We build and service sewer inspection equipment. We need a tethered pipe inspection crawler robot: a wheeled carriage with a camera head that drives through sewers and sends live pictures to a van. Contractors use it daily in wet, gritty pipes, some of them flooded. They set the camera to the middle of the pipe, turn the view to each joint and log defects by the length of tether paid out. One person takes the crawler from a van drawer and lowers it on a hoist. If it gets stuck, it is dragged back by its tail. Our own workshop assembles and repairs it, so wear parts should come from catalogues.

Our reels are given: 220 V DC, isolated, over 300 m of tether with two 1.5 mm² supply cores, an earth, a data pair and a video pair.

| Need | Target or limit |
|---|---|
| Volume | 40 a year |
| Parts cost, machining included | 12,000 EUR |
| Pipe bore | 500 to 700 mm, lens within 25 mm of the centre when it looks ahead |
| Camera shift along the pipe while its height changes | 10 mm at most |
| Stowed size, without tether and tow ropes | 650 x 370 x 340 mm |
| Mass | 25 kg at most |
| Clearance under the body, flat floor | 55 mm |
| Speed | 25 m/min in any of these pipes |
| Pull on wet concrete | 80 N |
| View | endless rotation at 30°/s; pan 105° each way at 40°/s |
| Power | 640 W at most |
| Hoisting load | 900 N, at any camera height |
| Tow load at the tail | 1000 N |
| Housing | 1 bar pressure difference; IP68 at 10 m |
| Temperature | -10 to +50 °C |

The designer's answer:

### Where the middle of the pipe lies

Wheels on a curved invert stand higher than on a flat floor. With 200 mm tyres on a 260 mm track, the tread's arc has a 48 mm radius, centred 130 mm out and 48 mm up. The pipe's centre then stands 48 + √((R − 48)² − 130²) above the tyres' lowest point: 203 mm in a 500 mm pipe and 321 mm in a 700 mm pipe. The camera axis must travel about 120 mm, straight up.

The other load cases are the 900 N hoist, which passes through the lift, the 1000 N tow, 1 bar on the housings, and a 500 N knock on the camera head, which I add.

### Layout

| Choice | Taken | Set aside | Reason |
|---|---|---|---|
| Wheels | 200 mm pneumatic | 150 mm | The underside would fall from 63 to 38 mm |
| Drive | Two motors lengthwise, bevels, chains | One motor per wheel | Opposite motors get 74 mm each in the 148 mm room; this reducer alone is 68 |
| Lift | Scissor | Parallel arm | With the same links the head moves 94 mm along the pipe |
| Lift | Scissor | Column | A 121 mm stroke doesn't fit a 105 mm high body |
| Housings | Milled | Cast | Patterns and moulds would be paid for by only 40 sets a year |

The two sides steer by running at different speeds. Body and side plates take 178 mm and two tyres 136; with 7 mm beside each tyre the width is 328 mm.

### A scissor that rises straight

The links are 192 mm between end pins and swing from 14.5° to 61.5°. That raises the camera axis from 208 to 328 mm. The fixed upper pin stays above the fixed lower one, so the head doesn't move along the pipe. Fully down, the head box stands 1.6 mm above the deck.

A Tr10x2 screw moves the lower ends of the inner links 94 mm, in 9.4 s. With the lift down, about 5.3 kg needs 5.3 × 9.81 / tan 14.5° = 201 N at the nut. The thread's lead angle is 4°, so it locks without a brake while friction stays above 0.07.

Hoisting is far harder: 900 / tan 14.5° = 3.5 kN along the screw, or 83 MPa in its 7.3 mm relief. The screw lies 22 mm above the link pins. Shoes bearing over 85 mm in the side plates' slots take that moment: 3480 × 22 / (2 × 85) = 450 N each, and their share of the eye's pull makes it 500 N. The 3 x 13.9 mm rail above the slot then sees about 130 MPa as a beam fixed at both ends, against 450 MPa proof stress.

This load is why side plates, carrier plates and outer links are duplex stainless 1.4462. In 304, with 205 MPa proof stress, local yielding may begin near 620 N: at the side plate's lower pivot, under the carrier plate's slot and at the outer link's crossing hole. Duplex moves the onset at these three places to 620 × 450 / 205 = 1360 N. The inner links are still 304: the crossing pin's 1740 N, 9 mm off their middle, alone gives them 1740 × 9 / (2 × 58) = 135 MPa, so they may yield first.

### Force and torque on each axis

| Axis | Needs | Has |
|---|---|---|
| Drive, each side | 40 N × 0.1 m = 4 N m | 90 W at 7500 rpm, 75:1, then 2:1: 12 N m |
| Lift | 270 N with a dry thread: 0.47 N m | 24 W at 5700 rpm, 19:1: 0.6 N m |
| Rotate | 2.3 kg, 10 mm off axis: 0.23 N m, plus seal drag | 1.2 N m |
| Pan | 1 kg, 20 mm off axis: 0.2 N m, plus O-ring drag | 0.8 N m |

If one front wheel takes all of its side's 24 N m peak, the chain pulls 24 / 0.0244 = 983 N. Each bevel pinion has its own shaft in two bearings, so the gear motor gives torque only.

The head's spindle bearings are 40.5 mm apart. The 500 N knock at the bezel loads them with 2.3 and 1.8 kN. Endless rotation calls for a slip ring inside the spindle.

### Keeping water out

The housings hold 0.7 to 1 bar of air, so down to 7 m of water a leak blows outward; a valve relieves it at 1.3 bar. At 1 bar the lid lifts with 153 × 362 × 0.1 = 5.5 kN, or 277 N on each of its twenty M4 screws. Its 4 mm floor, 144 mm wide, sees about 65 MPa. Turning shafts run in pressure-type lip seals, and the pan trunnions in O-rings.

### Materials and processes

Cost and volume rule out moulds. Plate, bar and sheet need only jigs and a spinning mandrel.

| Pieces | Material | Process and what it asks |
|---|---|---|
| Frame, covers, head box, fork, brackets | Aluminium 6061-T6 | Milling; rounded pocket corners |
| Carriers, hubs, flanges, mounts | Aluminium 6061-T6 | Turning; seats in one chucking |
| Side plates, carrier plates, outer links | Duplex stainless 1.4462 | Laser cutting; flat shapes, the links' bush holes reamed |
| Inner links | Stainless 304 | Laser cutting; flat shapes, bush holes reamed |
| Axles, screw, spindle, pinion shafts | Stainless 420 | Turning; seal lands hardened and ground |
| Bushes, shoes | Nickel silver | Turning, milling |
| Rim halves | Aluminium 5052-H32 | Spinning; one shape for both sides |
| Small gears | Stainless 303, brass | Turning and hobbing |
| Chain guards, slip ring stay | Aluminium 5052-H32 | Laser cutting and bending |

Motors, bearings, seals, chains, sprockets, bevel gears, tyres, camera, lamps and slip ring are bought. The bronze nut is cut to order. It wears, as do the lift's bushes and shoes and the head's small gears, which are made to drawing, so these miss your wish for wear parts from catalogues. Either they change to catalogue sizes, or you agree to spare sets, which aren't in the parts list yet.

### Power and leads

The tether's cores have 600 × 0.0178 / 1.5 = 7.1 Ω. At 3.3 A, 197 V remain, and the converter works from 160 V. It makes 24 V for the loads, which peak at 24.5 A. A resistor on the motor bracket takes what braking motors feed back.

The head's cable and its air share one 10 mm tube from deck to head box. Service loops let the lid stand 150 mm above the frame with its leads plugged in. Guards keep those loops off the chains. The 24 V outlets have plugs that fit no signal socket.

### Assembly and service

1. Fit side plates, axle cartridges and chains to the frame, then the belly plate.
2. Lower in the motors on their bracket, then converter and main board.
3. Build the lift drive on the lid, plug in its leads, try both drives and close the body.
4. Add crossbar, inner links and shoes; hang the finished head on the links.
5. Plug in the head's cable, close the top plate and fit the wheels.

Wheels and nut pins come off from outside. The lid comes off only after wheels and lift: the tyres hide some of the side plates' upper screws, and the lift folds over the lid.

### Check against the brief

| Target | Verdict |
|---|---|
| 40 a year | Met: no process needs a larger lot |
| Cost | Not costed; milled housings, laser-cut plates and catalogue drive parts serve it, but the parts list has to be priced |
| Lens within 25 mm | Met, looking ahead: 18 mm at worst, in a 500 mm pipe (axis 5 mm high, lens turned to 13 mm above it) |
| Shift along the pipe | Met: none by geometry |
| Stowed size | Met without the head's tube: 583 x 328 x 295 mm, at any pan angle; the tube may bow higher, so measure it with the lift down and shorten it if it passes 340 mm |
| Mass | Not shown: the estimate of 20 to 23 kg comes too near the limit; add up the pieces' masses and weigh the first |
| Clearance | Met: 63 mm |
| Speed | Met: 31 m/min flat, 28 on the tyres' shoulders |
| Pull | To be tested: the motors give 240 N, but 80 N needs friction of 0.41 at 20 kg |
| View | Met: endless at 35°/s; 120° each way at 45°/s |
| Power | To be tested: 24.5 A × 24 V / 0.92 = 640 W at the crawler's socket, so the converter must reach 92 %; the tether's loss, 77 W, comes on top. If your limit counts at the reel, it is missed, and the drive motors' current must be cut |
| Hoisting | Not shown: the duplex pieces may yield near 1360 N, against 900 N, but the inner links earlier; cut these from duplex too, then pull the first set, see below |
| Tow | Met at the tail eye for a straight pull: 27 MPa in its M8 thread; hook and ropes are to be tested |
| 1 bar | Met for strength: 65 MPa in the lid; tightness to be tested |
| IP68, temperature | To be tested; water at 10 m has 0.98 bar, so fill to 1 bar for that depth, not 0.7 |

Weak spots of the first machine, still open:

- **Hoisting:** the 1360 N at which yielding may begin is an estimate, for the duplex pieces only. Before release, the first set has to be pulled with 900 N, with the lift down, halfway, where the carrier plate's slot bends most, and up.
- **Bevel gears:** the belly plate gives under their force, and the pinion may sink 0.19 mm at 12 N m. That could limit them to about 200 h at a pull equal to the weight. Thicken the belly plate, which has 8 mm of clearance to spare, or tie the bracket to the frame; then check the contact pattern under load.
- **Lift driver:** a motor held at 1.9 A could overheat it. The controller must cut off a stalled motor in time.
- **Plugs:** those of the left and right motors can be swapped. Nothing burns, but both drives must be tried before the lid is closed. One side needs plugs of another shape.

design.py (build123d, millimetres) builds the pieces and their assembly, and ends with product, the parts list, where each made piece names the folder of its shop programs. Its other words: bodies: what moves as one, the first standing still; joins: how the copies of a body hold; joints: a tree, each at 0 in the pose drawn; stops: copies that meet at the end of a range; loops: pins that close a linkage; couples: gears, screws, belts and cables; rolls: how it runs on the floor; cables: drawn only; order: each copy with the way it comes from, and how far; show: about six seconds of the product at work; along: threaded on before the wire is fixed; yearly: how many are made in a year; spec: the ratings, loads, sizes and flows of such a product; drives: what moves each axis; tools: tool points with their payload. Part 1 of 4:

FILE: design.py
"""Tethered pipe inspection crawler: four driven wheels, scissor lift, rotate-and-pan camera head.
x is the crawler's left, y points to the tail, z is up; the origin lies on the floor between the axles."""

from copy import deepcopy
from math import acos, atan2, cos, pi, radians, sin, tan

from build123d import *


# ---- Standards
PITCH = {2.5: 0.45, 3: 0.5, 4: 0.7, 5: 0.8, 6: 1, 8: 1.25, 10: 1.5, 12: 1.5, 20: 1.5, 32: 1.5}
CLEAR = {2.5: 2.9, 3: 3.4, 4: 4.5, 5: 5.5, 6: 6.6, 8: 9}
B6002, B3002, B6804, B6805, B6801, B7001 = (15, 32, 9), (15, 32, 13), (20, 32, 7), (25, 37, 7), (12, 21, 5), (12, 28, 8)  # bore, outside, width
GROOVE = {1.5: (2, 1.1), 2: (2.7, 1.5)}  # O-ring cord: width and depth of its groove
SLIP, PRESS = 0.03, 0.02  # play of a spigot or journal; interference of a dowel or bearing
LEAD_IN, SHIM, CHIP_ROOM = 0.4, 0.5, 2
SMALL_KEY, SMALL_KEY_SEAT, SMALL_KEYWAY = 3, 1.8, 1.4  # DIN 6885 A 3 x 3: width, depth in the shaft and in the hub
MOUNT_T, MOUNT_FLAT = 3, (4, 0.7)  # bottom of a motor's mount; width and depth of the flat for its set screw

# ---- Wheels
TYRE_D, TYRE_W, TREAD_DEPTH, TREAD_BLOCKS, TREAD_ROW = 200, 68, 3.5, 24, 11
CHAIN_PITCH, CHAIN_SPAN, SPROCKET_TEETH, ROLLER_D = 9.525, 29, 16, 6.35  # ISO 606 06B-1
AXLE_Y, AXLE_Z, WHEEL_X = 138, TYRE_D / 2, 130  # the axles stand 0.2 closer than the chain's span, so that it never runs tight
RIM_T, RIM_BORE, RIM_BOLT_CIRCLE, RIM_CLOCK = 1.5, 32, 70, 30
RIM_DISH = [(RIM_BORE / 2, RIM_T), (46.5, RIM_T), (49.5, 22), (57.2, 26)]  # radius, height; 4 inch bead seat
RIM_RADII = (5, 6.5)
VALVE_CLOCK, VALVE_SEAT, VALVE_LEAN, VALVE_D = RIM_CLOCK + 135, (48, 12), 8.3, 8.2
VALVE_THREAD, VALVE_PITCH, VALVE_L, CAP_FROM = 7.7, 0.794, 28, 21  # Schrader 8V1
DISC_D, DISC_T = 46, 2
HUB_HOLE, HUB_HOLE_CIRCLE = 18, 55  # lightening holes
WALL_RIBS = [(79.5, 32.7, 1.2), (63, 29.9, 0.9)]  # radius, distance from the tyre's middle, size

# ---- Body
BODY_W, NOSE_Y, TAIL_Y, WALL = 172, -186, 195, 12
FRAME_Z, FRAME_H, LID_T, LID_CHAMFER = 75, 81, 12, 8
BODY_X, BODY_L, BODY_Y = BODY_W / 2, TAIL_Y - NOSE_Y, (TAIL_Y + NOSE_Y) / 2
LID_Z = FRAME_Z + FRAME_H
DECK_Z = LID_Z + LID_T
EDGE, SCALLOP_W, SCALLOP_FLOOR = 4.5, 8, 3  # screws stand EDGE from the rim, in open scallops
LID_SCREWS = [((k - 1.5) * 45.5, y) for y in (NOSE_Y + EDGE, TAIL_Y - EDGE) for k in range(4)]
LID_SCREWS += [(s * (BODY_X - EDGE), (k - 2.5) * 67) for s in (1, -1) for k in range(6)]
LID_SEAL = (BODY_W - 19, BODY_L - 19, 14.5)  # width, length and corner radius of the cord's path
PLATE_T, RAIL_Z, RAIL_END, PLATE_FRONT = 3, 201, 29, NOSE_Y - 5
PLATE_WINDOWS = [(-124, 144, 104, 18), (130, 144, 92, 18), *[(s * 85, 103, 34, 48) for s in (1, -1)]]  # behind the wheels: y, z, length, height
PLATE_X = BODY_X + PLATE_T
PLATE_ROW = [-140 + 49 * k for k in range(5)]
PLATE_SCREWS = {"lid": [(y, LID_Z + LID_T / 2) for y in (*PLATE_ROW, AXLE_Y)], "frame": [(PLATE_ROW[3], 114)],
                "belly": [(y, FRAME_Z - LID_T / 2) for y in PLATE_ROW[1:]]}
LID_POCKET, BELLY_POCKET, LID_PAD = 8, 8, (-36, 35, 152)  # the pad under housing and sockets: right edge, front, back
LID_BAY = (38, 80, 119)  # in that pad, between the housing's screws: left edge, front, back
FLANK_POCKETS, FLANK_WALL, END_WALL, UNDERCUT_R = [(-114, 5), (9, 114)], 3, 4, 21  # the walls are lightened from the dry side: from y to y, and what is left
END_POCKET_X, TAIL_POCKET_H = (14, 70), 39  # in the tail they keep clear of socket and valves
TETHER_Z, TOW_Z, FILL_AT, RELIEF_AT = 100, 141, (-45, 135), (45, 135)  # on the tail wall
BELLY_DOWELS, EARTH_AT = [(s * (BODY_X - EDGE), 78) for s in (1, -1)], (0, 146)
FITTING_AT, SERVICE_AT, SERVICE_BOLTS, SERVICE_RING, LIFT_WIRE_AT = (54, 125), (56, 83), 22, 22.5, (0, 130)
FITTING_THREAD = 12  # M12 x 1.5
BRACKET_SADDLES, LID_SADDLES, LID_SADDLE_Y, SWITCH_SADDLE = (14, -14), (-3, 35, 54), 50, (0, -104)  # they keep the leads off chains and bevels
GUARD_T, GUARD_R, GUARD_L, GUARD_EDGE, GUARD_Z, GUARD_TOP = 0.8, 1, 320, 56, 133, 154  # a shelf over each chain
GUARD_LIP = (53.2, 124, 116)  # x, length, lower edge
RESISTOR_AT, RESISTOR_T = (-32, 18), 5  # the brake resistor lies on the motor bracket, which takes its heat

# ---- Wheel drive, measured along the axle from the side plate's outer face
CARRIER_SPIGOT, CARRIER_FLANGE, CARRIER_BOLT_CIRCLE, CARRIER_T, CARRIER_END = 40, 62, 52, 6, 23
CARRIER_START, CARRIER_RING, CARRIER_LIP, PLATE_BORE = -18.5, -7, 1, 42  # the carrier's O-ring passes the side plate's bore freely
AXLE_D, AXLE_SEAL, AXLE_BEARINGS = B6002[0], (18, 28, 7), (-15.5, 5)  # a 3002 next to the gears, a 6002 next to the wheel
AXLE_SHOULDER = AXLE_BEARINGS[1] + B6002[2]
HUB_START, HUB_FLANGE_D, HUB_FLANGE_T, RIM_MID = CARRIER_END + 1, 84, 6, WHEEL_X - PLATE_X
HUB_END = RIM_MID + RIM_T + 0.3
KEY_W, KEY_SEAT, KEYWAY_TOP, KEY_LONG, KEY_SHORT = 5, 3, 9.8, 16, 12  # DIN 6885 A 5 x 5
CHAIN_AT, CHAIN_PIN, TOOTH_W, WEAR_STRIP = -26, (3.28, 13.5), 5.3, (12, 160, 4)  # the strip carries the slack strand
SPROCKET_END, SPROCKET_R = CHAIN_AT - TOOTH_W / 2, CHAIN_PITCH / 2 / sin(pi / SPROCKET_TEETH)
BEVEL_MODULE, BEVEL_TEETH, BEVEL_FACE = 1.5, (18, 36), 11.4
MOTOR_X, MOTOR_D, MOTOR_L, MOTOR_PILOT, MOTOR_BOLT_CIRCLE, MOTOR_SHAFT = 27, 52, 162, 32, 42, 10
MOTOR_REDUCER, MOTOR_CAN, ENCODER_D = 68, (50, 80), 26  # three planetary stages; the can gives 0.115 N m
MOTOR_BACK, BRACKET_W, BRACKET_T, BRACKET_H, BRACKET_SCREWS = 73, 106, 36, 53, (-48.5, 0, 48.5)
BRACKET_ROW, BRACKET_LIP, BRACKET_FOOT, BRACKET_NOTCH, BRACKET_DOWELS = 30, (28, 1.5), 8, (52, 18, 12), [(49.5, 8), (-49.5, 8)]  # notch: x, y of its end, width
PINION_FACE, PINION_BACK, PINION_KEY, PINION_BEARINGS, PINION_SOCKET = 19.8, MOTOR_BACK - BRACKET_T - 1, 28.5, (38.5, 60.5), 18  # from the bevels' apex
PINION_END, PINION_COLLAR = PINION_BEARINGS[1] + B6804[2], 22.5
MOTOR_Y, BEVEL_END, PINION_SCREW = AXLE_Y - MOTOR_BACK, MOTOR_X + BEVEL_FACE - PLATE_X, 32
KEYS_AT, AXLE_TAP, STUD_L = {"hub": HUB_START + 9, "sprocket": -22, "bevel": -40}, 12, 13
AXLE_KEYS = [("hub", KEY_LONG), ("sprocket", KEY_SHORT), ("bevel", KEY_LONG)]
STANDOFFS_Y, RIB_W, RIB_L, STANDOFF_X, STANDOFF_H = (-157, -87), 12, BRACKET_W, 45, 55
CONVERTER, CONVERTER_Y, CONVERTER_OUTLET = (60, 70, 32), -137, (20, 12, 8)
CONVERTER_SCREWS = [(a * 35, b * 20) for a in (1, -1) for b in (1, -1)]
BAY_Y, BOARD_T, BOARD_CORNER, MAIN_BOARD, INLET_PITCH = sum(STANDOFFS_Y) / 2, 1.6, 3, (108, 100), 7.2  # the inlet is an XT60
MAIN_PLUGS = {"power": (-6, -14), "brake": (-34, -22), "left motor": (46, 0), "right motor": (-46, 0)}  # on the main board
MAIN_PLUGS |= {name: (x, 45) for name, x in (("right encoder", -38), ("tether", -23.5), ("lift", -8), ("low", 19), ("high", 26.5), ("left encoder", 36))}  # JST PH
MAIN_PLUGS |= {name: (x, 44) for name, x in (("head", 7.5), ("service", 47.5))}  # the 24 V outlets are JST ZE, which no PH lead fits

# ---- Scissor lift
LINK_L, LINK_W, LINK_T, LINK_ANGLE, LINK_RANGE = 192, 20, 5, 44.5, (14.5, 61.5)
PIVOT_Y, PIVOT_Z, INNER_X, OUTER_X = -182, 182, 68, 77
SPAN, RISE = LINK_L * cos(radians(LINK_ANGLE)), LINK_L * sin(radians(LINK_ANGLE))
SPAN_LOW, SPAN_HIGH = (LINK_L * cos(radians(a)) for a in LINK_RANGE)
SLIDER_Y, UPPER_Z = PIVOT_Y + SPAN, PIVOT_Z + RISE
JOURNAL_D, SLOT_W, SLOT_END, BUSH_FLANGE, FLOAT = 10, 10.2, 201, (14, 2), 0.1
PIVOT_JOURNAL, SLIDE_JOURNAL, SHORT_SPACER, LONG_SPACER = LINK_T + 2 * FLOAT, PLATE_T + 4 * FLOAT, 3.9, 12.8
CROSSBAR, CROSSBAR_X, NUT_W, NUT_L, NUT_PIN = 16, INNER_X - FLOAT - BUSH_FLANGE[1], 28, 22, (8, 16)
NUT_PIN_THREAD, NUT_PIN_HEAD, NUT_PIN_KEY = 10, (14, 6), (5, 3.5)  # head: diameter, height; socket: across, depth
LUG_X, LUG_T, LUG_TOP, LUG_ROOT = NUT_W / 2 + 0.3, 10, 9, 3.5  # the nut rocks between two lugs
BAR_JOURNAL, BAR_HEX, BAR_BUSH, LINK_EYE = 14, (12, 9), (16, 20), 23  # hexagon: across, length; bush: outside, flange
SHOE_AHEAD, SHOE_BACK, SHOE_W, SHOE_PEG = 70, 15, JOURNAL_D - 0.05, (6, 4.5)  # from the link's pin
SLIDE_ARM_X, SLIDE_ARM_WEB, SLIDE_ARM_TIP = INNER_X + LINK_T + FLOAT, 5, 13
CROSSBAR_END = SLIDE_ARM_X - FLOAT + BAR_HEX[1]
REED, REED_X, MAGNET, MAGNET_X = (23, 7, 5), 40, (8, 3), 32  # the magnet passes a reed's end, as it would leave its middle open
HOUSING_Y, HOUSING_W, HOUSING_L, HOUSING_H, HOUSING_CHAMFER, SCREW_UP = 47, 64, 101, 67, 6, 36
HOUSING_ROOM, HOUSING_WALL, HOUSING_RECESS, HOUSING_BORE = (42, 77, 60), 16, (39, 14), (36.5, 98)  # the motor goes in from the front
HOUSING_SCREWS = [(s * 24.5, y) for s in (1, -1) for y in (15, HOUSING_L - 15)]
HOUSING_DOWELS, HOUSING_BAY = [(24.5, 24), (-24.5, 24)], (52, 51, 55)  # bay: width, length, middle
HOUSING_SEAL = (HOUSING_W - 6, HOUSING_L - 10, 6)
FLANGE_D, FLANGE_L, FLANGE_BOLT_CIRCLE, FLANGE_SEAT, FLANGE_RING = 60, 27, 50, 6.5, 42
SCREW_Z, SCREW_D, SCREW_LEAD, SCREW_L, THREAD_FROM, THREAD_DEPTH = DECK_Z + SCREW_UP, 10, 2, 145, 33, 1.25  # Tr10x2
SCREW_BEARINGS, SCREW_SEAL, TONGUE_W, LIFT_MOTOR_CIRCLE = (0.5, 10.5), (11, 22, 7), 4, 26
SCREW_COLLAR, SCREW_CLIP, FLANGE_LIP = 16, 29.4, (18, 1)  # groove of a DIN 472 ring; bore and thickness of the lip that keeps the seal in
SCREW_SLOT, SCREW_TAIL = (TONGUE_W + 0.1, 8.1, 6.5), -3  # slot: width, length, depth
LIFT_MOTOR_Y, LIFT_MOTOR_L, LIFT_REDUCER, LIFT_CAN, LIFT_PILOT, LIFT_LOCK_Y = 6, 91, (32, 26), (35.8, 57), 16, 9.5  # a 555 can
NUT_UP, THREAD_START, NUT_THREAD_START = SCREW_Z - PIVOT_Z, THREAD_FROM - 0.7, -2.7

# ---- Carrier, measured from the middle of the head box's lower front edge
BOX_W, BOX_L, BOX_H, TOP_L, TOP_T, BOX_PIN = 122, 93, 68, 214, 12, (11, 60.5)
BOX_X, BOX_Y, BOX_Z = BOX_W / 2, PIVOT_Y - BOX_PIN[0], UPPER_Z - BOX_PIN[1]
BOX_WALL, BOX_FRONT, BOX_FLOOR, BOX_CORNER = 10, 14, 9, 6.5
BULKHEAD_Y, BULKHEAD_TOP, BULKHEAD_END = (40, 49), 60, 23  # it carries the spindle's rear bearing and the rotate motor
BOX_SEAL = (BOX_W - 16, BOX_L - 16, 9)
TOP_SCREWS = [(x, y) for y in (EDGE, BOX_L - EDGE) for x in (-48, 0, 48)]
TOP_SIDE_SCREWS = [(y, BOX_H + TOP_T / 2) for y in (15, 50, 85, 185, 208)]
BOX_SIDE_SCREWS = [(11, 39), (19, 6.5), (BOX_L - 5.5, 39), (BOX_L - 5.5, 6.5)]
WINDOW_Y, WINDOW_X, EYE_Y, WING_Y, BOX_FITTING_AT = (BOX_L, 174), 25, 137, 42, (16, 53)
TOP_SEAT, TOP_POCKET, TOP_POCKET_AT = 4, (42, 66, 8), (28, 47)  # pockets
TAIL_POCKET, TAIL_POCKET_Y = (98, 27), 194
ROLL_UP, ROLL_POSE, NECK = 38, -9, 17
ROLL_BEARINGS, ROLL_SEAL, ROLL_PASSAGE = (1, 41.5), (28, 40, 7), 33  # a 6805 in the front wall, a 6804 in the bulkhead
CAP_D, CAP_T, CAP_BOLT_CIRCLE, CAP_SEAT, CAP_RING, CAP_FLOOR, CAP_CLIP = 60, 11.5, 52, 6, 45, 1, (42.5, 1.85)  # groove of a DIN 472 ring
SPINDLE_FLANGE, SPINDLE_BOLT_CIRCLE, SPINDLE_PILOT, SPINDLE_RING, SPINDLE_STEP, SPINDLE_END = (52, 4), 40, (20, 3), 26, 7.7, 52
ROLL_KEY, ROLL_KEY_AT, ROLL_CLIP_AT, ROLL_CLIP = 12, 18, ROLL_BEARINGS[1] + B6804[2], (19, 1.3)  # groove of a DIN 471 ring
MODULE, PINION_TEETH, ROLL_TEETH, IDLER_TEETH, PAN_TEETH, GEAR_W, BACKLASH = 0.8, 20, 68, 47, 51, 4, 0.06
ROLL_GEAR_AT, MESH_PLAY = 21, 0.15  # the play opens the centres, as the two seats are bored from opposite ends
ROLL_MOTOR_X = -MODULE * (PINION_TEETH + ROLL_TEETH) / 2 - MESH_PLAY
ROLL_MOTOR_Y, MOUNT_NOSE, MOUNT_SEAT, MOUNT_STEP, MOUNT_END, MOUNT_LOCK_Y = 29, 28, 30, 41.5, 52, 45
PORT_THREAD, PORT_RING, PORT_FLANGE, PORT_HEX, PORT_ROOM, PORT_REACH = 32, 36.5, (41, 3.5), (32, 9), (27, 7), 7.5  # the cap over the motor's tail
STAY_Y, STAY_T, STAY_R, STAY_W, STAY_LOW, STAY_HOLE, STAY_SLOT = SPINDLE_END + 1, 2, 2, 36, ROLL_UP - 9, 10, 4.5
STAY_FRONT, STAY_SCREWS = BULKHEAD_Y[0] - 1, [(x, sum(BULKHEAD_Y) / 2) for x in (-13, 13)]
SMALL_MOTOR, SMALL_REDUCER, SMALL_CAN, SMALL_ENCODER, SMALL_PILOT, SMALL_MOTOR_BOLTS = (25, 68), 25, (24.4, 31), 22, 7, 17  # a 370 can
SLIP_D, SLIP_L, SLIP_STUB = 12.5, 22, (5, 4.5)
INDEX_MAGNET, INDEX_R, INDEX_X, VENT = (4, 2), 21.5, 28.5, (2, 6.9)  # the reed lies along a radius, and the magnet crosses its inner end
HEAD_BOARD, HEAD_BOARD_Y, HEAD_BOARD_SCREWS, HEAD_BOARD_UP = (96, 26), 68.5, (-43.5, 43.5), 5
HEAD_PLUGS = {"body": (17, -9), "rotate": (-15.5, 9), "slip ring": (6.5, 9)}  # on the head board

# ---- Camera head, measured from the middle of the fork's rear face
FORK_R, PAN_Y, PAN_RANGE, BASE_L, ARM_X, ARM_T, COVER_T, COVER_CHAMFER = 35, -90, 120, 43, 40, 15, 6, 4
COVER_EDGE, COVER_SEAT = 4, 3
COVER_SCREWS = [(y, s * (FORK_R - COVER_EDGE)) for y in (-19, -59) for s in (1, -1)] + [(-COVER_EDGE, 0)]
COVER_SCREWS += [(PAN_Y - (FORK_R - COVER_EDGE) * cos(radians(a)), (FORK_R - COVER_EDGE) * sin(radians(a))) for a in (-73, 0, 73)]
ARM_FLOOR, ARM_RIM, ARM_SEAL_IN, COVER_RECESS, MOTOR_SINK = 8.5, 12, 9, 3.8, 4
BASE_BORE, BASE_BORE_Y, BASE_SEAL = 30, -22, (BASE_L - 6.4, 52, 5)
ARM_SCREWS, ARM_DOWELS = [(y, s * 19) for y in (-17, -33) for s in (1, -1)], [(-25, 19.5), (-25, -19.5)]
IDLER_Y = PAN_Y + MODULE * (PAN_TEETH + IDLER_TEETH) / 2
PAN_MOTOR_Y = IDLER_Y + MODULE * (IDLER_TEETH + PINION_TEETH) / 2
PAN_SEAT, PAN_GEAR_X, PINION_HUB, PINION_SET, STOP_R = B6801[1], ARM_X + ARM_FLOOR + 0.5, (10, 5.4), 7, 27
STOP_ARC, STOP_TRACK = PAN_RANGE + 2, (4, 2.5)  # half angle, width and depth of the stop pin's track
DRUM_X, DRUM_FLAT, DRUM_CHAMFER, FACE_T, FACE_SEAT, FACE_H = ARM_X - 0.5, 19, 4, 7, 3.8, 58
DRUM_ROOM, DRUM_SEAL, TRUNNION_SCREW_X, TRUNNION_FLAT = (59, 38, 42), (73, 42.4, 7.7), 32.5, 5.3  # the set screws lie inside the seal
TRUNNION_END, TRUNNION_RINGS, TRUNNION_HEAD = DRUM_ROOM[0] / 2 - 1, (36.8, ARM_X + 1.3), PAN_GEAR_X + 1.5  # one ring seals in the drum, one in the arm
TRUNNION_ROOT, RING_MOUTH, RING_LEAD = 9.5, 13, 30  # the rings are squeezed 13 to 16 %, and enter by cones of this mouth and half angle
CHEEK_PLUG, CHEEK_PLUG_Y, CHEEK_WAY_Y = (20, 14, 9.7), -56, -21
FACE_SCREWS = [(x, s * 25.5) for x in (-33, 0, 33) for s in (1, -1)]
LENS_X, BEZEL_D, BEZEL_H, BEZEL_BOLT_CIRCLE, BEZEL_SEAT, GLASS = 13, 41, 10, 33, 6, (26, 3)
LAMPS = [(-20, 13.5), (-20, -13.5)]
LAMP_RING, GLASS_RING, GLASS_PLAY, CAMERA_EARS = 15, 21.5, 0.1, 15.5

SIDES = (1, -1)
X, Y, Z = Vector(1, 0, 0), Vector(0, 1, 0), Vector(0, 0, 1)
ON_FLOOR = (Align.CENTER, Align.CENTER, Align.MIN)


# ---------------------------------------------------------------- Features
def at(point, out=Z, right=None):
    """A place whose z axis points out."""
    return Location(Plane(origin=point, z_dir=out, x_dir=right or (Y if abs(Vector(out).X) > 0.9 else X)))


def up(height):
    return Location((0, 0, height))


def over(height):
    """Upside down at that height."""
    return at((0, 0, height), -Z)


def circle_of(diameter, count=4, start=45):
    return [(diameter / 2 * cos(radians(start + 360 * k / count)), diameter / 2 * sin(radians(start + 360 * k / count))) for k in range(count)]


def turned(*profile):
    """A body of revolution about z from (diameter, z) corners; a third figure chamfers that corner."""
    corners, points = [Vector(p[0] / 2, p[1]) for p in profile], []
    for k, (given, here) in enumerate(zip(profile, corners)):
        beside = (corners[k - 1], corners[(k + 1) % len(corners)])
        points += [here + (other - here).normalized() * given[2] for other in beside] if len(given) > 2 else [here]
    with BuildPart() as body:
        with BuildSketch(Plane.XZ):
            with BuildLine():
                Polyline(*points, close=True)
            make_face()
        revolve(axis=Axis.Z)
    return body.part


def ring(bore, outside, height, start=0):
    return turned((bore, start), (outside, start), (outside, start + height), (bore, start + height))


def sink(tool, places):
    with Locations(*places):
        add(tool, mode=Mode.SUBTRACT)


def drill(places, diameter, depth):
    """Flat-ended or through holes, down each place's z axis."""
    sink(ring(0, diameter, depth, -depth), places)


def tap(places, size, depth):
    """Blind threads; the tap drill goes on for two pitches and ends in its point."""
    core, end = size - PITCH[size], depth + 2 * PITCH[size]
    sink(turned((0, 0), (size, 0), (size, -depth), (core, -depth), (core, -end), (0, -end - core / 2 / tan(radians(70)))), places)


def counterbore(places, size, diameter, height, depth):
    """Screw holes whose heads bear on the places."""
    sink(turned((0, height), (diameter, height), (diameter, 0), (CLEAR[size], 0), (CLEAR[size], -depth), (0, -depth)), places)


def bore_seat(places, diameter, depth):
    """Flat-ended bores with a lead-in."""
    sink(turned((0, 0), (diameter + 2 * LEAD_IN, 0), (diameter, -LEAD_IN), (diameter, -depth), (0, -depth)), places)


def countersink(places, size, depth):
    """For ISO 10642 heads."""
    sink(turned((0, 0), (2.3 * size, 0), (CLEAR[size], (CLEAR[size] - 2.3 * size) / 2), (CLEAR[size], -depth), (0, -depth)), places)


def rounded(width, length, radius, centre=(0, 0), grown=0):
    with BuildSketch() as shape:
        with Locations(centre):
            RectangleRounded(width + 2 * grown, length + 2 * grown, radius + grown)
    return shape.sketch


def cut_down(sketch, place, depth):
    extrude(place * sketch, depth, dir=-Plane(place).z_dir, mode=Mode.SUBTRACT)


def seal_groove(path, place, cord):
    """path(grown) is the cord's middle line as a face."""
    width, depth = GROOVE[cord]
    with BuildSketch() as band:
        add(path(width / 2))
        add(path(-width / 2), mode=Mode.SUBTRACT)
    cut_down(band.sketch, place, depth)


def face_groove(mean, z, way, cord=1.5):
    """Corners of an O-ring groove in a turned face, from the inside out."""
    width, depth = GROOVE[cord]
    return [(mean - width, z), (mean - width, z + way * depth), (mean + width, z + way * depth), (mean + width, z)]


def scallops(points, width, floor, outward):
    """Screw seats that are open to the nearest edge."""
    with BuildSketch(Plane.XY.offset(floor)) as seats:
        for x, y in points:
            dx, dy = outward(x, y)
            SlotCenterPoint((x + 3 * dx, y + 3 * dy), (x, y), width)
    extrude(seats.sketch, LID_T, mode=Mode.SUBTRACT)


def keyway(start, end, width=KEY_W, top=KEYWAY_TOP):
    with Locations((0, top / 2, (start + end) / 2)):
        Box(width, top, abs(end - start), mode=Mode.SUBTRACT)


def key_seat(shaft, middle, length, width=SMALL_KEY, depth=SMALL_KEY_SEAT):
    with BuildSketch(Plane.XZ.offset(depth - shaft / 2)) as seat:
        with Locations((0, middle)):
            SlotOverall(length, width, rotation=90)
    extrude(seat.sketch, -width, mode=Mode.SUBTRACT)


def ring_lead(places, bore):
    """The cone that leads an O-ring into a bore."""
    depth = (RING_MOUTH - bore) / 2 / tan(radians(RING_LEAD))
    sink(turned((0, 0), (RING_MOUTH, 0), (bore, -depth), (0, -depth)), places)


def flank(module, teeth, backlash):
    """(radius, half angle of the tooth) from root to tip of a 20 degree involute."""
    pitch = module * teeth / 2
    base = pitch * cos(radians(20))
    involute = lambda r: tan(acos(min(base / r, 1))) - acos(min(base / r, 1))
    half = (pi * module / 2 - backlash) / 2 / pitch + involute(pitch)
    return [(r, half - involute(r)) for r in (pitch - 1.25 * module, max(base, pitch - 0.9 * module), pitch, pitch + module)]


def spur(teeth):
    """Outline of a spur gear with a tooth on +x."""
    side = flank(MODULE, teeth, BACKLASH)
    point = lambda n, s, k=0: (side[n][0] * cos(2 * pi * k / teeth + s * side[n][1]), side[n][0] * sin(2 * pi * k / teeth + s * side[n][1]))
    with BuildLine(mode=Mode.PRIVATE) as tooth:
        ThreePointArc(point(1, -1), point(2, -1), point(3, -1))
        RadiusArc(point(3, -1), point(3, 1), -side[3][0])
        ThreePointArc(point(3, 1), point(2, 1), point(1, 1))
        Polyline(point(1, 1), point(0, 1), point(0, -1, 1), point(1, -1, 1))
    with BuildSketch() as gear:
        make_face([edge.rotate(Axis.Z, 360 * k / teeth) for k in range(teeth) for edge in tooth.edges()])
    return gear.sketch


# ---------------------------------------------------------------- Body
def lid_seal_path(grown):
    return rounded(*LID_SEAL, (0, BODY_Y), grown)


def side_holes(points, x, below=0):
    return [at((s * x, y, z - below), s * X) for s in SIDES for y, z in points]


AXLES = [(-AXLE_Y, AXLE_Z), (AXLE_Y, AXLE_Z)]
CARRIER_SCREWS = [(y + a, z + b) for y, z in AXLES for a, b in circle_of(CARRIER_BOLT_CIRCLE)]
# Middle, width, length and height of each undercut; all begin above the lower rim
UNDERCUTS = [((0, (front + back) / 2), BODY_W - 2 * FLANK_WALL, back - front, FRAME_H - 2 * WALL) for front, back in FLANK_POCKETS]
UNDERCUTS += [((0, NOSE_Y + END_WALL + 1.5 * UNDERCUT_R), 2 * END_POCKET_X[1], 3 * UNDERCUT_R, FRAME_H - 2 * WALL)]
UNDERCUTS += [((s * sum(END_POCKET_X) / 2, TAIL_Y - END_WALL - 1.5 * UNDERCUT_R), END_POCKET_X[1] - END_POCKET_X[0], 3 * UNDERCUT_R, TAIL_POCKET_H) for s in SIDES]


def make_body_frame():
    with BuildPart() as frame:
        with BuildSketch():
            with Locations((0, BODY_Y)):
                Rectangle(BODY_W, BODY_L)
            with BuildSketch(mode=Mode.SUBTRACT) as room:
                with Locations((0, BODY_Y)):
                    Rectangle(BODY_W - 2 * WALL, BODY_L - 2 * WALL)
                fillet(room.vertices(), WALL)
        extrude(amount=FRAME_H)
        for face, out in ((0, -Z), (FRAME_H, Z)):
            seal_groove(lid_seal_path, at((0, 0, face), out, out.Z * X), 2)
            tap([at((x, y, face), out) for x, y in LID_SCREWS], 4, 8)
        sink(turned((0, 0), (CARRIER_SPIGOT + 2, 0), (CARRIER_SPIGOT, -1), (CARRIER_SPIGOT, -WALL - 1), (0, -WALL - 1)), side_holes(AXLES, BODY_X, FRAME_Z))
        tap(side_holes(CARRIER_SCREWS + PLATE_SCREWS["frame"], BODY_X, FRAME_Z), 4, 8)
        for middle, width, length, height in UNDERCUTS:
            cut_down(rounded(width, length, UNDERCUT_R, middle), up(WALL + height), height)
        drill([at((x, y, 0), -Z) for x, y in BELLY_DOWELS], 4 - PRESS, 6)
        # Tether socket M20 x 1.5; tow eye, fill valve and relief valve M8
        for size, x, z in ((20, 0, TETHER_Z), (8, 0, TOW_Z), (8, *FILL_AT), (8, *RELIEF_AT)):
            drill([at((x, TAIL_Y, z - FRAME_Z), Y)], size, WALL)
    return frame.part


def lid_outward(x, y):
    """The way from a lid screw to the nearest edge."""
    return (x / abs(x), 0) if abs(x) > BODY_X - WALL else (0, y / abs(y))


def body_cover():
    """What lid and belly plate share, with the sealing face on z = 0."""
    with BuildPart() as cover:
        with Locations((0, BODY_Y)):
            Box(BODY_W, BODY_L, LID_T, align=ON_FLOOR)
        chamfer(cover.edges().filter_by(Axis.X).group_by(Axis.Z)[-1], LID_CHAMFER)
        scallops(LID_SCREWS, SCALLOP_W, SCALLOP_FLOOR, lid_outward)
        drill([at((x, y, SCALLOP_FLOOR)) for x, y in LID_SCREWS], CLEAR[4], SCALLOP_FLOOR)
    return cover.part


SERVICE_SCREWS = [(SERVICE_AT[0] + a * SERVICE_BOLTS / 2, SERVICE_AT[1] + b * SERVICE_BOLTS / 2) for a in SIDES for b in SIDES]


def make_lid():
    with BuildPart() as lid:
        add(body_cover())
        with BuildSketch() as recess:
            x, nose, tail, (edge, front, back) = BODY_X - WALL - 2, NOSE_Y + WALL + 2, TAIL_Y - WALL - 2, LID_PAD
            bay = [(edge, LID_BAY[1]), LID_BAY[:2], LID_BAY[::2], (edge, LID_BAY[2])]
            Polygon((-x, nose), (x, nose), (x, front), (edge, front), *bay, (edge, back), (x, back), (x, tail), (-x, tail), align=None)
            fillet(recess.vertices(), WALL)
        extrude(amount=LID_POCKET, mode=Mode.SUBTRACT)
        tap(side_holes(PLATE_SCREWS["lid"], BODY_X, LID_Z), 4, 6)
        drill([at((x, HOUSING_Y + y, LID_T)) for x, y in HOUSING_SCREWS], CLEAR[4], LID_T)
        drill([at((x, HOUSING_Y + y, LID_T)) for x, y in HOUSING_DOWELS], 4.02, 5)
        for place, diameter in ((LIFT_WIRE_AT, 14), (FITTING_AT, FITTING_THREAD), (SERVICE_AT, 18)):
            drill([at((*place, LID_T))], diameter, LID_T)
        tap([at((x, y, LID_T)) for x, y in SERVICE_SCREWS], 3, 6)
    return lid.part


def make_belly_plate():
    """Lies upside down under the frame; its ribs carry the motors, the electrics and the earth screw."""
    half, nose, tail, pad = BODY_X - WALL - 1, NOSE_Y + WALL + 1, TAIL_Y - WALL - 1, STANDOFFS_Y[0] + RIB_W / 2
    ribs = [((0, CONVERTER_Y + CONVERTER_SCREWS[0][1]), (CONVERTER[0] + 2 * RIB_W, RIB_W)), ((0, MOTOR_Y + BRACKET_T / 2 + 0.5), (RIB_L, BRACKET_T))]
    ribs += [(place, (RIB_W, RIB_W)) for place in (EARTH_AT, *[(s * STANDOFF_X, STANDOFFS_Y[1]) for s in SIDES])]
    with BuildPart() as belly:
        add(body_cover())
        with BuildSketch():
            add(rounded(2 * half, tail - pad, WALL, (0, (tail + pad) / 2)))
            with Locations(*[(s * (half + RIB_L / 2) / 2, nose / 2) for s in SIDES]):
                SlotOverall(-nose, half - RIB_L / 2, rotation=90)
            for place, size in ribs:
                with Locations(place):
                    RectangleRounded(*size, 2, mode=Mode.SUBTRACT)
        extrude(amount=BELLY_POCKET, mode=Mode.SUBTRACT)
        tap(side_holes([(y, LID_T / 2) for y, _ in PLATE_SCREWS["belly"]], BODY_X), 4, 6)
        tap([at((x, MOTOR_Y + BRACKET_ROW, 0), -Z) for x in BRACKET_SCREWS], 5, 8.3)
        tap([at((x, CONVERTER_Y + y, 0), -Z) for x, y in CONVERTER_SCREWS] + [at((*EARTH_AT, 0), -Z)], 4, 8)
        tap([at((s * STANDOFF_X, y, 0), -Z) for s in SIDES for y in STANDOFFS_Y], 3, 7)
        drill([at((x, MOTOR_Y + y, 0), -Z) for x, y in BRACKET_DOWELS], 4 - PRESS, 6.5)
        drill([at((x, y, 0), -Z) for x, y in BELLY_DOWELS], 4.02, 5)
    return belly.part


def make_side_plate():
    """Drawn flat: x runs to the tail, y is the height."""
    low, step, front, back = FRAME_Z - LID_T, RAIL_Z - DECK_Z, SPAN_HIGH - SHOE_AHEAD, SPAN_LOW + SHOE_BACK
    with BuildPart() as plate:
        with BuildSketch() as outline:
            Polygon((PLATE_FRONT, low + 14), (PLATE_FRONT + 12, low), (TAIL_Y - LID_CHAMFER, low), (TAIL_Y, low + LID_CHAMFER), (TAIL_Y, DECK_Z - LID_CHAMFER),
                    (TAIL_Y - LID_CHAMFER, DECK_Z), (RAIL_END + step, DECK_Z), (RAIL_END, RAIL_Z), (PLATE_FRONT, RAIL_Z), align=None)
            fillet(outline.vertices(), 8)
            with Locations((PIVOT_Y + (front + back) / 2, PIVOT_Z)):
                SlotCenterToCenter(back - front, SLOT_W, mode=Mode.SUBTRACT)
            for y, z, length, height in PLATE_WINDOWS:
                with Locations((y, z)):
                    RectangleRounded(length, height, 8, mode=Mode.SUBTRACT)
            for places, diameter in ((AXLES, PLATE_BORE), (CARRIER_SCREWS + sum(PLATE_SCREWS.values(), []), CLEAR[4]), ([(PIVOT_Y, PIVOT_Z)], CLEAR[6])):
                with Locations(*places):
                    Circle(diameter / 2, mode=Mode.SUBTRACT)
        extrude(amount=PLATE_T)
    return plate.part


# ---------------------------------------------------------------- Wheel drive
def make_axle_carrier():
    """Seats a 3002 and a 6002 bearing behind a DIN 472 ring, and a lip seal."""
    spigot, bore, (width, depth), clip = CARRIER_SPIGOT - SLIP, B6002[1], GROOVE[2], AXLE_BEARINGS[0]
    seal_end = CARRIER_END - CARRIER_LIP
    with BuildPart() as carrier:
        add(turned((bore, CARRIER_START, LEAD_IN), (spigot, CARRIER_START, 1), (spigot, CARRIER_RING - width / 2), (CARRIER_SPIGOT - 2 * depth, CARRIER_RING - width / 2),
                   (CARRIER_SPIGOT - 2 * depth, CARRIER_RING + width / 2), (spigot, CARRIER_RING + width / 2), (spigot, 0), (CARRIER_FLANGE, 0), (CARRIER_FLANGE, CARRIER_T, 0.5),
                   (bore + 7, CARRIER_T), (bore + 7, CARRIER_END, 1), (AXLE_SEAL[0] + 4, CARRIER_END), (AXLE_SEAL[0] + 4, seal_end), (AXLE_SEAL[1], seal_end),
                   (AXLE_SEAL[1], AXLE_SHOULDER, LEAD_IN), (bore, AXLE_SHOULDER), (bore, clip), (33.7, clip), (33.7, clip - 1.3), (bore, clip - 1.3)))
        drill([at((x, y, CARRIER_T)) for x, y in circle_of(CARRIER_BOLT_CIRCLE)], CLEAR[4], CARRIER_T)
    return carrier.part


def axle(start, keys):
    """Stub axle with a hardened and ground seal land, DIN 6885 key seats, an M6 hole inboard and an M8 stud outboard."""
    end = HUB_END - 0.5
    with BuildPart() as shaft:
        add(turned((0, start), (AXLE_D, start, LEAD_IN), (AXLE_D, AXLE_SHOULDER), (AXLE_SEAL[0], AXLE_SHOULDER, 0.5), (AXLE_SEAL[0], HUB_START), (AXLE_D, HUB_START),
                   (AXLE_D, end, LEAD_IN), (6.2, end), (6.2, end + 2), (8, end + 2), (8, end + STUD_L, 0.9), (0, end + STUD_L)))
        tap([over(start)], 6, AXLE_TAP)
        for name, length in keys:
            key_seat(AXLE_D, KEYS_AT[name], length, KEY_W, KEY_SEAT)
    return shaft.part


def make_front_axle():
    return axle(SPROCKET_END + 0.4, AXLE_KEYS[:2])


def make_rear_axle():
    return axle(BEVEL_END + 0.4, AXLE_KEYS)


def make_axle_spacer():
    return ring(AXLE_D + 0.2, 19, AXLE_BEARINGS[1] - AXLE_BEARINGS[0] - B3002[2])


def make_hub():
    face, bore, pilot = RIM_MID - RIM_T, AXLE_D + SLIP, RIM_BORE - 0.3
    with BuildPart() as hub:
        add(turned((bore, HUB_START, LEAD_IN), (30, HUB_START, 0.5), (30, face - HUB_FLANGE_T), (HUB_FLANGE_D, face - HUB_FLANGE_T, 0.5), (HUB_FLANGE_D, face),
                   (pilot, face), (pilot, HUB_END, LEAD_IN), (bore, HUB_END)))
        keyway(HUB_START, HUB_END)
        drill([at((x, y, face)) for x, y in circle_of(RIM_BOLT_CIRCLE, start=RIM_CLOCK)], CLEAR[6], HUB_FLANGE_T)
        drill([at((x, y, face)) for x, y in circle_of(HUB_HOLE_CIRCLE, start=RIM_CLOCK + 45)], HUB_HOLE, HUB_FLANGE_T)
    return hub.part


def make_retaining_disc():
    return ring(CLEAR[8], DISC_D, DISC_T)


def rim_line():
    """The dish's visible face, in a plane through the axis."""
    with BuildLine() as line:
        Polyline(*RIM_DISH)
        for corner, radius in zip(RIM_DISH[1:3], RIM_RADII):
            fillet(line.vertices().sort_by_distance(corner)[0], radius)
    return line.wire()


VALVE = Rot(0, 0, VALVE_CLOCK) * at((VALVE_SEAT[0], 0, VALVE_SEAT[1]), (-cos(radians(VALVE_LEAN)), 0, sin(radians(VALVE_LEAN))))


def make_rim_half():
    with BuildPart() as rim:
        with BuildSketch(Plane.XZ):
            add(Face(rim_line().offset_2d(RIM_T, side=Side.RIGHT, closed=True)))
        revolve(axis=Axis.Z)
        drill([at((x, y, RIM_T)) for x, y in circle_of(RIM_BOLT_CIRCLE, start=RIM_CLOCK)], CLEAR[6], RIM_T)
        drill([VALVE * up(2)], VALVE_D, 6)
    return rim.part


def make_tyre():
    """Diamond-block tyre, run at 1 bar; it and its inner tube are drawn as one."""
    crown, half = TYRE_D / 2, TYRE_W / 2
    flip = lambda points: [(r, -a) for r, a in reversed(points)]

    def casing(bead, wall, top):
        with BuildSketch(Plane.XZ) as section:
            with BuildLine():
                Polyline(*flip(bead), *bead)
                for side in (wall, flip(wall)):
                    ThreePointArc(*side)
                ThreePointArc(wall[-1], (top, 0), flip(wall)[0])
            make_face()
        return section.sketch

    with BuildPart(mode=Mode.PRIVATE) as tread:
        revolve(casing([(83, half - 3)], [(83, half - 3), (86, half - 1.8), (89.5, half - 4)], crown), axis=Axis.Z)
    pitch = 2 * pi * crown / TREAD_BLOCKS
    with BuildPart(mode=Mode.PRIVATE) as blocks:
        for row in range(-2, 3):
            with BuildSketch(Plane.YZ.rotated((0, 0, 90 + 180 / TREAD_BLOCKS * (row % 2))).offset(crown - 22)):
                reach, a, s = pitch / 2 - 2.4 - 0.3 * abs(row), row * TREAD_ROW, 1 if row >= 0 else -1
                tip = [(reach, a + s * 14), (-reach, a + s * 14)] if abs(row) == 2 else [(0, a + s * (TREAD_ROW - 2))]
                Polygon(*[(-reach, a), (0, a - s * (TREAD_ROW - 2)), (reach, a), *tip][::s], align=None)
            extrude(amount=25)
        add(tread.part, mode=Mode.INTERSECT)
    with BuildPart() as tyre:
        revolve(casing([(48.6, 7), (50.6, 18.4), (53, 22), (57.7, 24.6), (58.5, 26.5)], [(58.5, 26.5), (74, half), (87, half - 4.5)], crown - TREAD_DEPTH), axis=Axis.Z)
        for radius, out, size in WALL_RIBS:
            with Locations((0, 0, out), (0, 0, -out)):
                Torus(radius, size)
        add([deepcopy(blocks.part).rotate(Axis.Z, 360 * k / TREAD_BLOCKS) for k in range(TREAD_BLOCKS)])
        revolve(casing([(51, 7), (53.5, 18), (60, 22)], [(60, 22), (74, half - 5), (84, half - 8)], crown - TREAD_DEPTH - 4.5), axis=Axis.Z, mode=Mode.SUBTRACT)
        drill([VALVE], 3, 8)
    return tyre.part


def make_tyre_valve():
    return turned((0, 0.1 - RIM_T), (VALVE_D + 0.09, 0.1 - RIM_T), (VALVE_D + 0.09, 4), (6, 6), (6, CAP_FROM - 2), (VALVE_THREAD, CAP_FROM - 1), (VALVE_THREAD, VALVE_L), (0, VALVE_L))


def make_valve_cap():
    return turned((VALVE_THREAD, CAP_FROM), (10, CAP_FROM), (10, VALVE_L + 6, 1), (0, VALVE_L + 6), (0, VALVE_L), (VALVE_THREAD, VALVE_L))


def make_key(shaft, length, width=SMALL_KEY, depth=SMALL_KEY_SEAT):
    with BuildPart() as key:
        with BuildSketch(Plane.XZ.offset(depth - shaft / 2)):
            SlotOverall(length, width, rotation=90)
        extrude(amount=-width)
    return key.part


def make_sprocket():
    """A stock sprocket, with hub, bore and keyway finished by its supplier."""
    with BuildPart() as sprocket:
        with BuildSketch(Plane.XY.offset(SPROCKET_END)):
            Circle(SPROCKET_R + 2.2)
            with PolarLocations(SPROCKET_R, SPROCKET_TEETH):
                Circle(ROLLER_D / 2 + 0.03, mode=Mode.SUBTRACT)
                Polygon((-1.5, -2.8), (3, -5), (3, 5), (-1.5, 2.8), align=None, mode=Mode.SUBTRACT)
        extrude(amount=TOOTH_W)
        add(turned((0, CHAIN_AT), (30, CHAIN_AT), (30, CARRIER_START - 1), (20, CARRIER_START - 1), (20, AXLE_BEARINGS[0]), (0, AXLE_BEARINGS[0])))
        drill([up(0)], AXLE_D + SLIP, -SPROCKET_END)
        keyway(SPROCKET_END, 0)
    return sprocket.part


def make_chain():
    """Riveted endless, with no connecting link. Its link plates are drawn as two bands, and taut."""
    straight = [(2 * AXLE_Y * k / CHAIN_SPAN - AXLE_Y, s * SPROCKET_R) for k in range(1, CHAIN_SPAN) for s in SIDES]
    wraps = [(s * (AXLE_Y + x), y) for x, y in circle_of(2 * SPROCKET_R, SPROCKET_TEETH, -90)[:SPROCKET_TEETH // 2 + 1] for s in SIDES]
    with BuildPart() as chain:
        with BuildSketch(Plane.XY.offset(2.86), Plane.XY.offset(-5.36)):
            SlotCenterToCenter(2 * AXLE_Y, 2 * SPROCKET_R + 8.2)
            SlotCenterToCenter(2 * AXLE_Y, 2 * SPROCKET_R - 8.2, mode=Mode.SUBTRACT)
        extrude(amount=2.5)
        with Locations(*straight, *wraps):
            Cylinder(ROLLER_D / 2, 5.72)
            Cylinder(CHAIN_PIN[0] / 2, CHAIN_PIN[1])
    return chain.part

def make_wear_strip():
    with BuildPart() as strip:
        Box(*WEAR_STRIP, align=ON_FLOOR)
        chamfer(strip.edges().filter_by(Axis.X).group_by(Axis.Z)[-1], 2)
    return strip.part


def make_chain_guard():
    """Bent shelf on the frame's upper rim; it and its lip shut the chain off from the leads' service loops."""
    wall, (lip, length, low), top = BODY_X - WALL, GUARD_LIP, GUARD_Z + GUARD_T
    with BuildPart() as guard:
        with BuildSketch(Plane.XZ) as section:
            Polygon((lip, low), (lip + GUARD_T, low), (lip + GUARD_T, GUARD_Z), (wall, GUARD_Z), (wall, GUARD_TOP), (wall - GUARD_T, GUARD_TOP), (wall - GUARD_T, top), (lip, top), align=None)
            for corners, radius in ((((lip, top), (wall, GUARD_Z)), GUARD_R + GUARD_T), (((lip + GUARD_T, GUARD_Z), (wall - GUARD_T, top)), GUARD_R)):
                fillet([section.vertices().sort_by_distance(corner)[0] for corner in corners], radius)
        extrude(amount=GUARD_L / 2, both=True)
        with Locations(*[(GUARD_EDGE, s * (GUARD_L + length) / 2, low) for s in SIDES]):
            Box(WALL, GUARD_L, GUARD_TOP - low, align=(Align.MAX, Align.CENTER, Align.MIN), mode=Mode.SUBTRACT)
    return guard.part


def bevel(teeth, mate, face, hub, back, bore, clock):
    """Stock straight bevel gear, bored and keyed by its supplier, with its apex at the origin."""
    cone, radius = atan2(teeth, mate), BEVEL_MODULE * teeth / 2
    heel = lambda out, scale=1: (2 * (radius + out * cos(cone)) * scale, (BEVEL_MODULE * mate / 2 - out * sin(cone)) * scale)
    side, virtual = flank(BEVEL_MODULE, teeth / cos(cone), 0.1), radius / cos(cone)
    gap = [(r * sin(pi * cos(cone) / teeth - a), r * cos(pi * cos(cone) / teeth - a) - virtual) for r, a in side]
    with BuildPart(mode=Mode.PRIVATE) as cutter:
        for scale in (0.6, 1.1):
            with BuildSketch(Plane((heel(0, scale)[0] / 2, 0, heel(0, scale)[1]), x_dir=Y, z_dir=(-sin(cone), 0, -cos(cone)))):
                half = [(a * scale, b * scale) for a, b in (*gap, (gap[-1][0] + 0.3, gap[-1][1] + 0.6))]
                Polygon(*half, *[(-a, b) for a, b in reversed(half)], align=None)
        loft(ruled=True)
    with BuildPart() as gear:
        root = heel(-2.4 * BEVEL_MODULE)
        add(turned((bore, face), (heel(-1.6 * BEVEL_MODULE, 0.7)[0], face), heel(BEVEL_MODULE, 0.7), heel(BEVEL_MODULE), root, (hub, root[1] + 0.5), (hub, back), (bore, back)))
        with PolarLocations(0, teeth, start_angle=clock):
            add(cutter.part, mode=Mode.SUBTRACT)
    return gear.part


def make_bevel_wheel():
    back = PLATE_X + SPROCKET_END - SHIM - MOTOR_X
    with BuildPart() as wheel:
        add(bevel(BEVEL_TEETH[1], BEVEL_TEETH[0], BEVEL_FACE, 30, back, AXLE_D + SLIP, 180 / BEVEL_TEETH[1]))
        keyway(0, back)
    return wheel.part


def make_bevel_pinion():
    with BuildPart() as pinion:
        add(bevel(*BEVEL_TEETH, PINION_FACE, 20, PINION_BACK, MOTOR_SHAFT + SLIP, 0))
        keyway(0, PINION_BACK, SMALL_KEY, MOTOR_SHAFT / 2 + SMALL_KEYWAY)
        drill([at((0, 10, PINION_SCREW), Y)], 4, 6)
    return pinion.part


def make_pinion_shaft():
    """Carries the bevel pinion in two 6804 bearings, so that the gear motor, keyed into its socket, gives torque only."""
    seat, shoulder, (front, rear), socket = B6804[0] + PRESS / 2, PINION_BACK + SHIM, PINION_BEARINGS, MOTOR_SHAFT + 0.05
    with BuildPart() as shaft:
        add(turned((0, PINION_FACE), (MOTOR_SHAFT, PINION_FACE, LEAD_IN), (MOTOR_SHAFT, shoulder), (seat, shoulder, LEAD_IN), (seat, front + B6804[2]), (PINION_COLLAR, front + B6804[2]),
                   (PINION_COLLAR, rear), (seat, rear), (seat, PINION_END, LEAD_IN), (socket, PINION_END, LEAD_IN), (socket, PINION_END - PINION_SOCKET), (0, PINION_END - PINION_SOCKET)))
        key_seat(MOTOR_SHAFT, PINION_KEY, KEY_SHORT)
        keyway(PINION_END - PINION_SOCKET + CHIP_ROOM, PINION_END, SMALL_KEY, MOTOR_SHAFT / 2 + SMALL_KEYWAY)
        drill([at((0, PINION_COLLAR / 2, PINION_END - PINION_SOCKET + CHIP_ROOM), Y)], 2 * CHIP_ROOM, PINION_COLLAR / 2 - 3)  # the slotting tool runs out into it
    return shaft.part


def make_pinion_spacer():
    """Between the outer rings of the pinion shaft's bearings."""
    return ring(BRACKET_LIP[0], B6804[1] - 0.2, PINION_BEARINGS[1] - PINION_BEARINGS[0] - B6804[2])


def make_pilot_ring():
    """Between the gear motor's pilot and the outer ring of the bearing."""
    return ring(BRACKET_LIP[0], MOTOR_PILOT - 0.2, MOTOR_BACK - 3 - PINION_END - FLOAT)


def make_drive_motor():
    """Planetary reducer, motor and encoder cap behind the mounting face."""
    can, end = MOTOR_CAN[0], -MOTOR_REDUCER - MOTOR_CAN[1]
    with BuildPart() as motor:
        add(turned((MOTOR_SHAFT + 0.1, 3), (MOTOR_PILOT - SLIP, 3, 0.5), (MOTOR_PILOT - SLIP, 0), (MOTOR_D, 0, 1), (MOTOR_D, -MOTOR_REDUCER), (can, -MOTOR_REDUCER),
                   (can, end, 2), (ENCODER_D, end), (ENCODER_D, -MOTOR_L, 1), (0, -MOTOR_L), (0, -25), (MOTOR_SHAFT + 0.1, -25)))
        drill([at((x, y, 0)) for x, y in circle_of(MOTOR_BOLT_CIRCLE)], 5, 10)
    return motor.part


def make_drive_motor_shaft():
    with BuildPart() as shaft:
        add(ring(0, MOTOR_SHAFT, 46.9, -24.9))
        with Locations((0, 4.7, 14)):
            Box(3, 3, 14)
    return shaft.part


MOTOR_SCREWS = [(s * MOTOR_X + a, AXLE_Z - FRAME_Z + b) for s in SIDES for a, b in circle_of(MOTOR_BOLT_CIRCLE)]


def make_motor_bracket():
    """Dowelled to the belly plate. One bore seats a gear motor and the bearings of its pinion shaft."""
    seats, (x, y, width) = [at((s * MOTOR_X, 0, AXLE_Z - FRAME_Z), -Y) for s in SIDES], BRACKET_NOTCH
    with BuildPart() as bracket:
        Box(BRACKET_W, BRACKET_T, BRACKET_H, align=(Align.CENTER, Align.MIN, Align.MIN))
        sink(turned((0, 0), (MOTOR_PILOT + 2 * LEAD_IN, 0), (MOTOR_PILOT, -LEAD_IN), (MOTOR_PILOT, BRACKET_LIP[1] - BRACKET_T), (0, BRACKET_LIP[1] - BRACKET_T)), seats)
        drill(seats, BRACKET_LIP[0], BRACKET_T)
        with BuildSketch(Plane.XY.offset(BRACKET_FOOT)):
            for s in SIDES:
                SlotCenterPoint((s * x, 0), (s * x, y), width)
        extrude(amount=BRACKET_H, mode=Mode.SUBTRACT)
        drill([at((x, 0, z), -Y) for x, z in MOTOR_SCREWS], CLEAR[5], BRACKET_T)
        drill([at((x, BRACKET_ROW, BRACKET_H)) for x in BRACKET_SCREWS], CLEAR[5], BRACKET_H)
        drill([at((x, y, BRACKET_FOOT)) for x, y in BRACKET_DOWELS], 4.02, BRACKET_FOOT)
        tap([at((*RESISTOR_AT, BRACKET_H))], 3, 7)
    return bracket.part


# ---------------------------------------------------------------- Lift
def housing_seal_path(grown):
    return rounded(*HOUSING_SEAL, (0, HOUSING_L / 2), grown)


def make_lift_housing():
    front, below = at((0, 0, SCREW_UP), -Y), at((0, 0, 0), -Z, -X)
    with BuildPart() as housing:
        Box(HOUSING_W, HOUSING_L, HOUSING_H, align=(Align.CENTER, Align.MIN, Align.MIN))
        chamfer(housing.edges().filter_by(Axis.Y).group_by(Axis.Z)[-1], HOUSING_CHAMFER)
        cut_down(rounded(*HOUSING_ROOM[:2], BOX_CORNER, (0, HOUSING_WALL + HOUSING_ROOM[1] / 2)), below, HOUSING_ROOM[2])
        cut_down(rounded(*HOUSING_BAY[:2], BOX_CORNER, (0, HOUSING_BAY[2])), below, HOUSING_ROOM[2])
        seal_groove(housing_seal_path, below, 1.5)
        drill([at((x, y, 0), -Z) for x, y in HOUSING_DOWELS], 4 - PRESS, 6)
        tap([at((x, y, 0), -Z) for x, y in HOUSING_SCREWS], 4, 9)
        bore_seat([front], *HOUSING_RECESS)
        drill([front], *HOUSING_BORE)
        drill([at((0, LIFT_LOCK_Y, 0), -Z)], CLEAR[3], 10)
        drill([at((0, LIFT_LOCK_Y, 0), -Z)], 3, SCREW_UP)  # M3 for the mount's set screw, inside the seal
        tap([front * Pos(x, y) for x, y in circle_of(FLANGE_BOLT_CIRCLE)], 4, 6.8)
    return housing.part


def motor_cup(outside, reducer, pilot, screws, lock):
    """A gear motor is screwed into it on the bench, with its face on z = 0; it then slides into its seat, where a set screw bears on its flat."""
    bore, end, (width, depth) = reducer + 0.2, outside[-1][1], MOUNT_FLAT
    with BuildPart() as cup:
        add(turned((pilot, MOUNT_T), *outside, (bore, end, LEAD_IN), (bore, 0), (pilot, 0)))
        countersink([at((x, y, MOUNT_T)) for x, y in screws], 3, MOUNT_T)
        with Locations((0, (outside[-1][0] + SLIP) / 2, -lock)):
            Box(reducer, 2 * depth, width, mode=Mode.SUBTRACT)
    return cup.part


def make_lift_motor_mount():
    """Shares its bore in the housing with the flange's pilot."""
    seat = HOUSING_RECESS[0] - SLIP
    outside = [(seat, MOUNT_T), (seat, LIFT_MOTOR_Y - HOUSING_RECESS[1], LEAD_IN)]
    return motor_cup(outside, LIFT_REDUCER[0], LIFT_PILOT, circle_of(LIFT_MOTOR_CIRCLE, start=0), LIFT_LOCK_Y - LIFT_MOTOR_Y)


def make_lift_flange():
    """Seats two 7001 angular contact bearings, face to face, behind a DIN 472 ring. The lip seal goes in before them, and the fill air presses it against the nose's lip."""
    pilot, bore, clip, shoulder, lip = HOUSING_RECESS[0] - SLIP, B7001[1], SCREW_BEARINGS[0], SCREW_BEARINGS[1] + B7001[2], FLANGE_L - FLANGE_LIP[1]
    with BuildPart() as flange:
        add(turned((bore, -2.5, LEAD_IN), (pilot, -2.5, LEAD_IN), (pilot, 0), *face_groove(FLANGE_RING, 0, 1), (FLANGE_D, 0), (FLANGE_D, 9), (44, 15), (36, 17), (34, FLANGE_L, 1),
                   (FLANGE_LIP[0], FLANGE_L), (FLANGE_LIP[0], lip), (SCREW_SEAL[1], lip), (SCREW_SEAL[1], shoulder, LEAD_IN), (bore, shoulder), (bore, clip),
                   (SCREW_CLIP, clip), (SCREW_CLIP, clip - 1.3), (bore, clip - 1.3)))
        counterbore([at((x, y, FLANGE_SEAT)) for x, y in circle_of(FLANGE_BOLT_CIRCLE)], 4, 8, FLANGE_L, FLANGE_SEAT)
    return flange.part


def cut_thread(floor, mouth, play, start, length):
    """An ISO 2904 groove between two radii, one turn at a time."""
    narrow, wide = (SCREW_LEAD / 4 + play + s * abs(r - SCREW_D / 2 + SCREW_LEAD / 4) * tan(radians(15)) for r, s in ((floor, -1), (mouth, 1)))
    with BuildPart(mode=Mode.PRIVATE) as groove:
        with BuildLine():
            path = Helix(SCREW_LEAD, SCREW_LEAD, SCREW_D / 2)
        with BuildSketch(Plane.XZ):
            Polygon(*[(floor, -narrow), (mouth, -wide), (mouth, wide), (floor, narrow)][::1 if mouth > floor else -1], align=None)
        sweep(path=path, is_frenet=True)
    turns = [Pos(0, 0, start + k * SCREW_LEAD) * Rot(0, 0, 30) for k in range(int(length / SCREW_LEAD) + 2)]
    sink(groove.part, turns[::2])
    sink(groove.part, turns[1::2])


def lead_screw_blank():
    relief, land, (rear, front), width = SCREW_D - 2 * THREAD_DEPTH - 0.2, SCREW_SEAL[0], SCREW_BEARINGS, B7001[2]
    seat = B7001[0] + PRESS / 2
    return turned((0, SCREW_TAIL), (seat, SCREW_TAIL, LEAD_IN), (seat, rear + width), (SCREW_COLLAR, rear + width), (SCREW_COLLAR, front),
                  (seat, front), (seat, front + width - 0.5), (land, front + width), (land, FLANGE_L + 0.5), (SCREW_D, THREAD_FROM - 2.5), (SCREW_D, THREAD_FROM - 2),
                  (relief, THREAD_FROM - 2), (relief, THREAD_FROM + 2), (SCREW_D, THREAD_FROM + 2), (SCREW_D, SCREW_L, 1), (3, SCREW_L), (0, SCREW_L - 2.6))


def make_lead_screw():
    """Tr10x2, right-handed, from quenched and tempered bar. The seal passes over the thread and up a cone to its hardened and ground land,
    which the bearing clears by 0.5 all round. The motor's tongue drives the closed slot in the rear end."""
    with BuildPart() as screw:
        add(lead_screw_blank())
        cut_thread(SCREW_D / 2 - THREAD_DEPTH, SCREW_D / 2 + 0.2, 0, THREAD_START, SCREW_L - THREAD_FROM)
        with BuildSketch(Plane.XY.offset(SCREW_TAIL)):
            SlotOverall(SCREW_SLOT[1], SCREW_SLOT[0], rotation=90)
        extrude(amount=SCREW_SLOT[2], mode=Mode.SUBTRACT)
    return screw.part
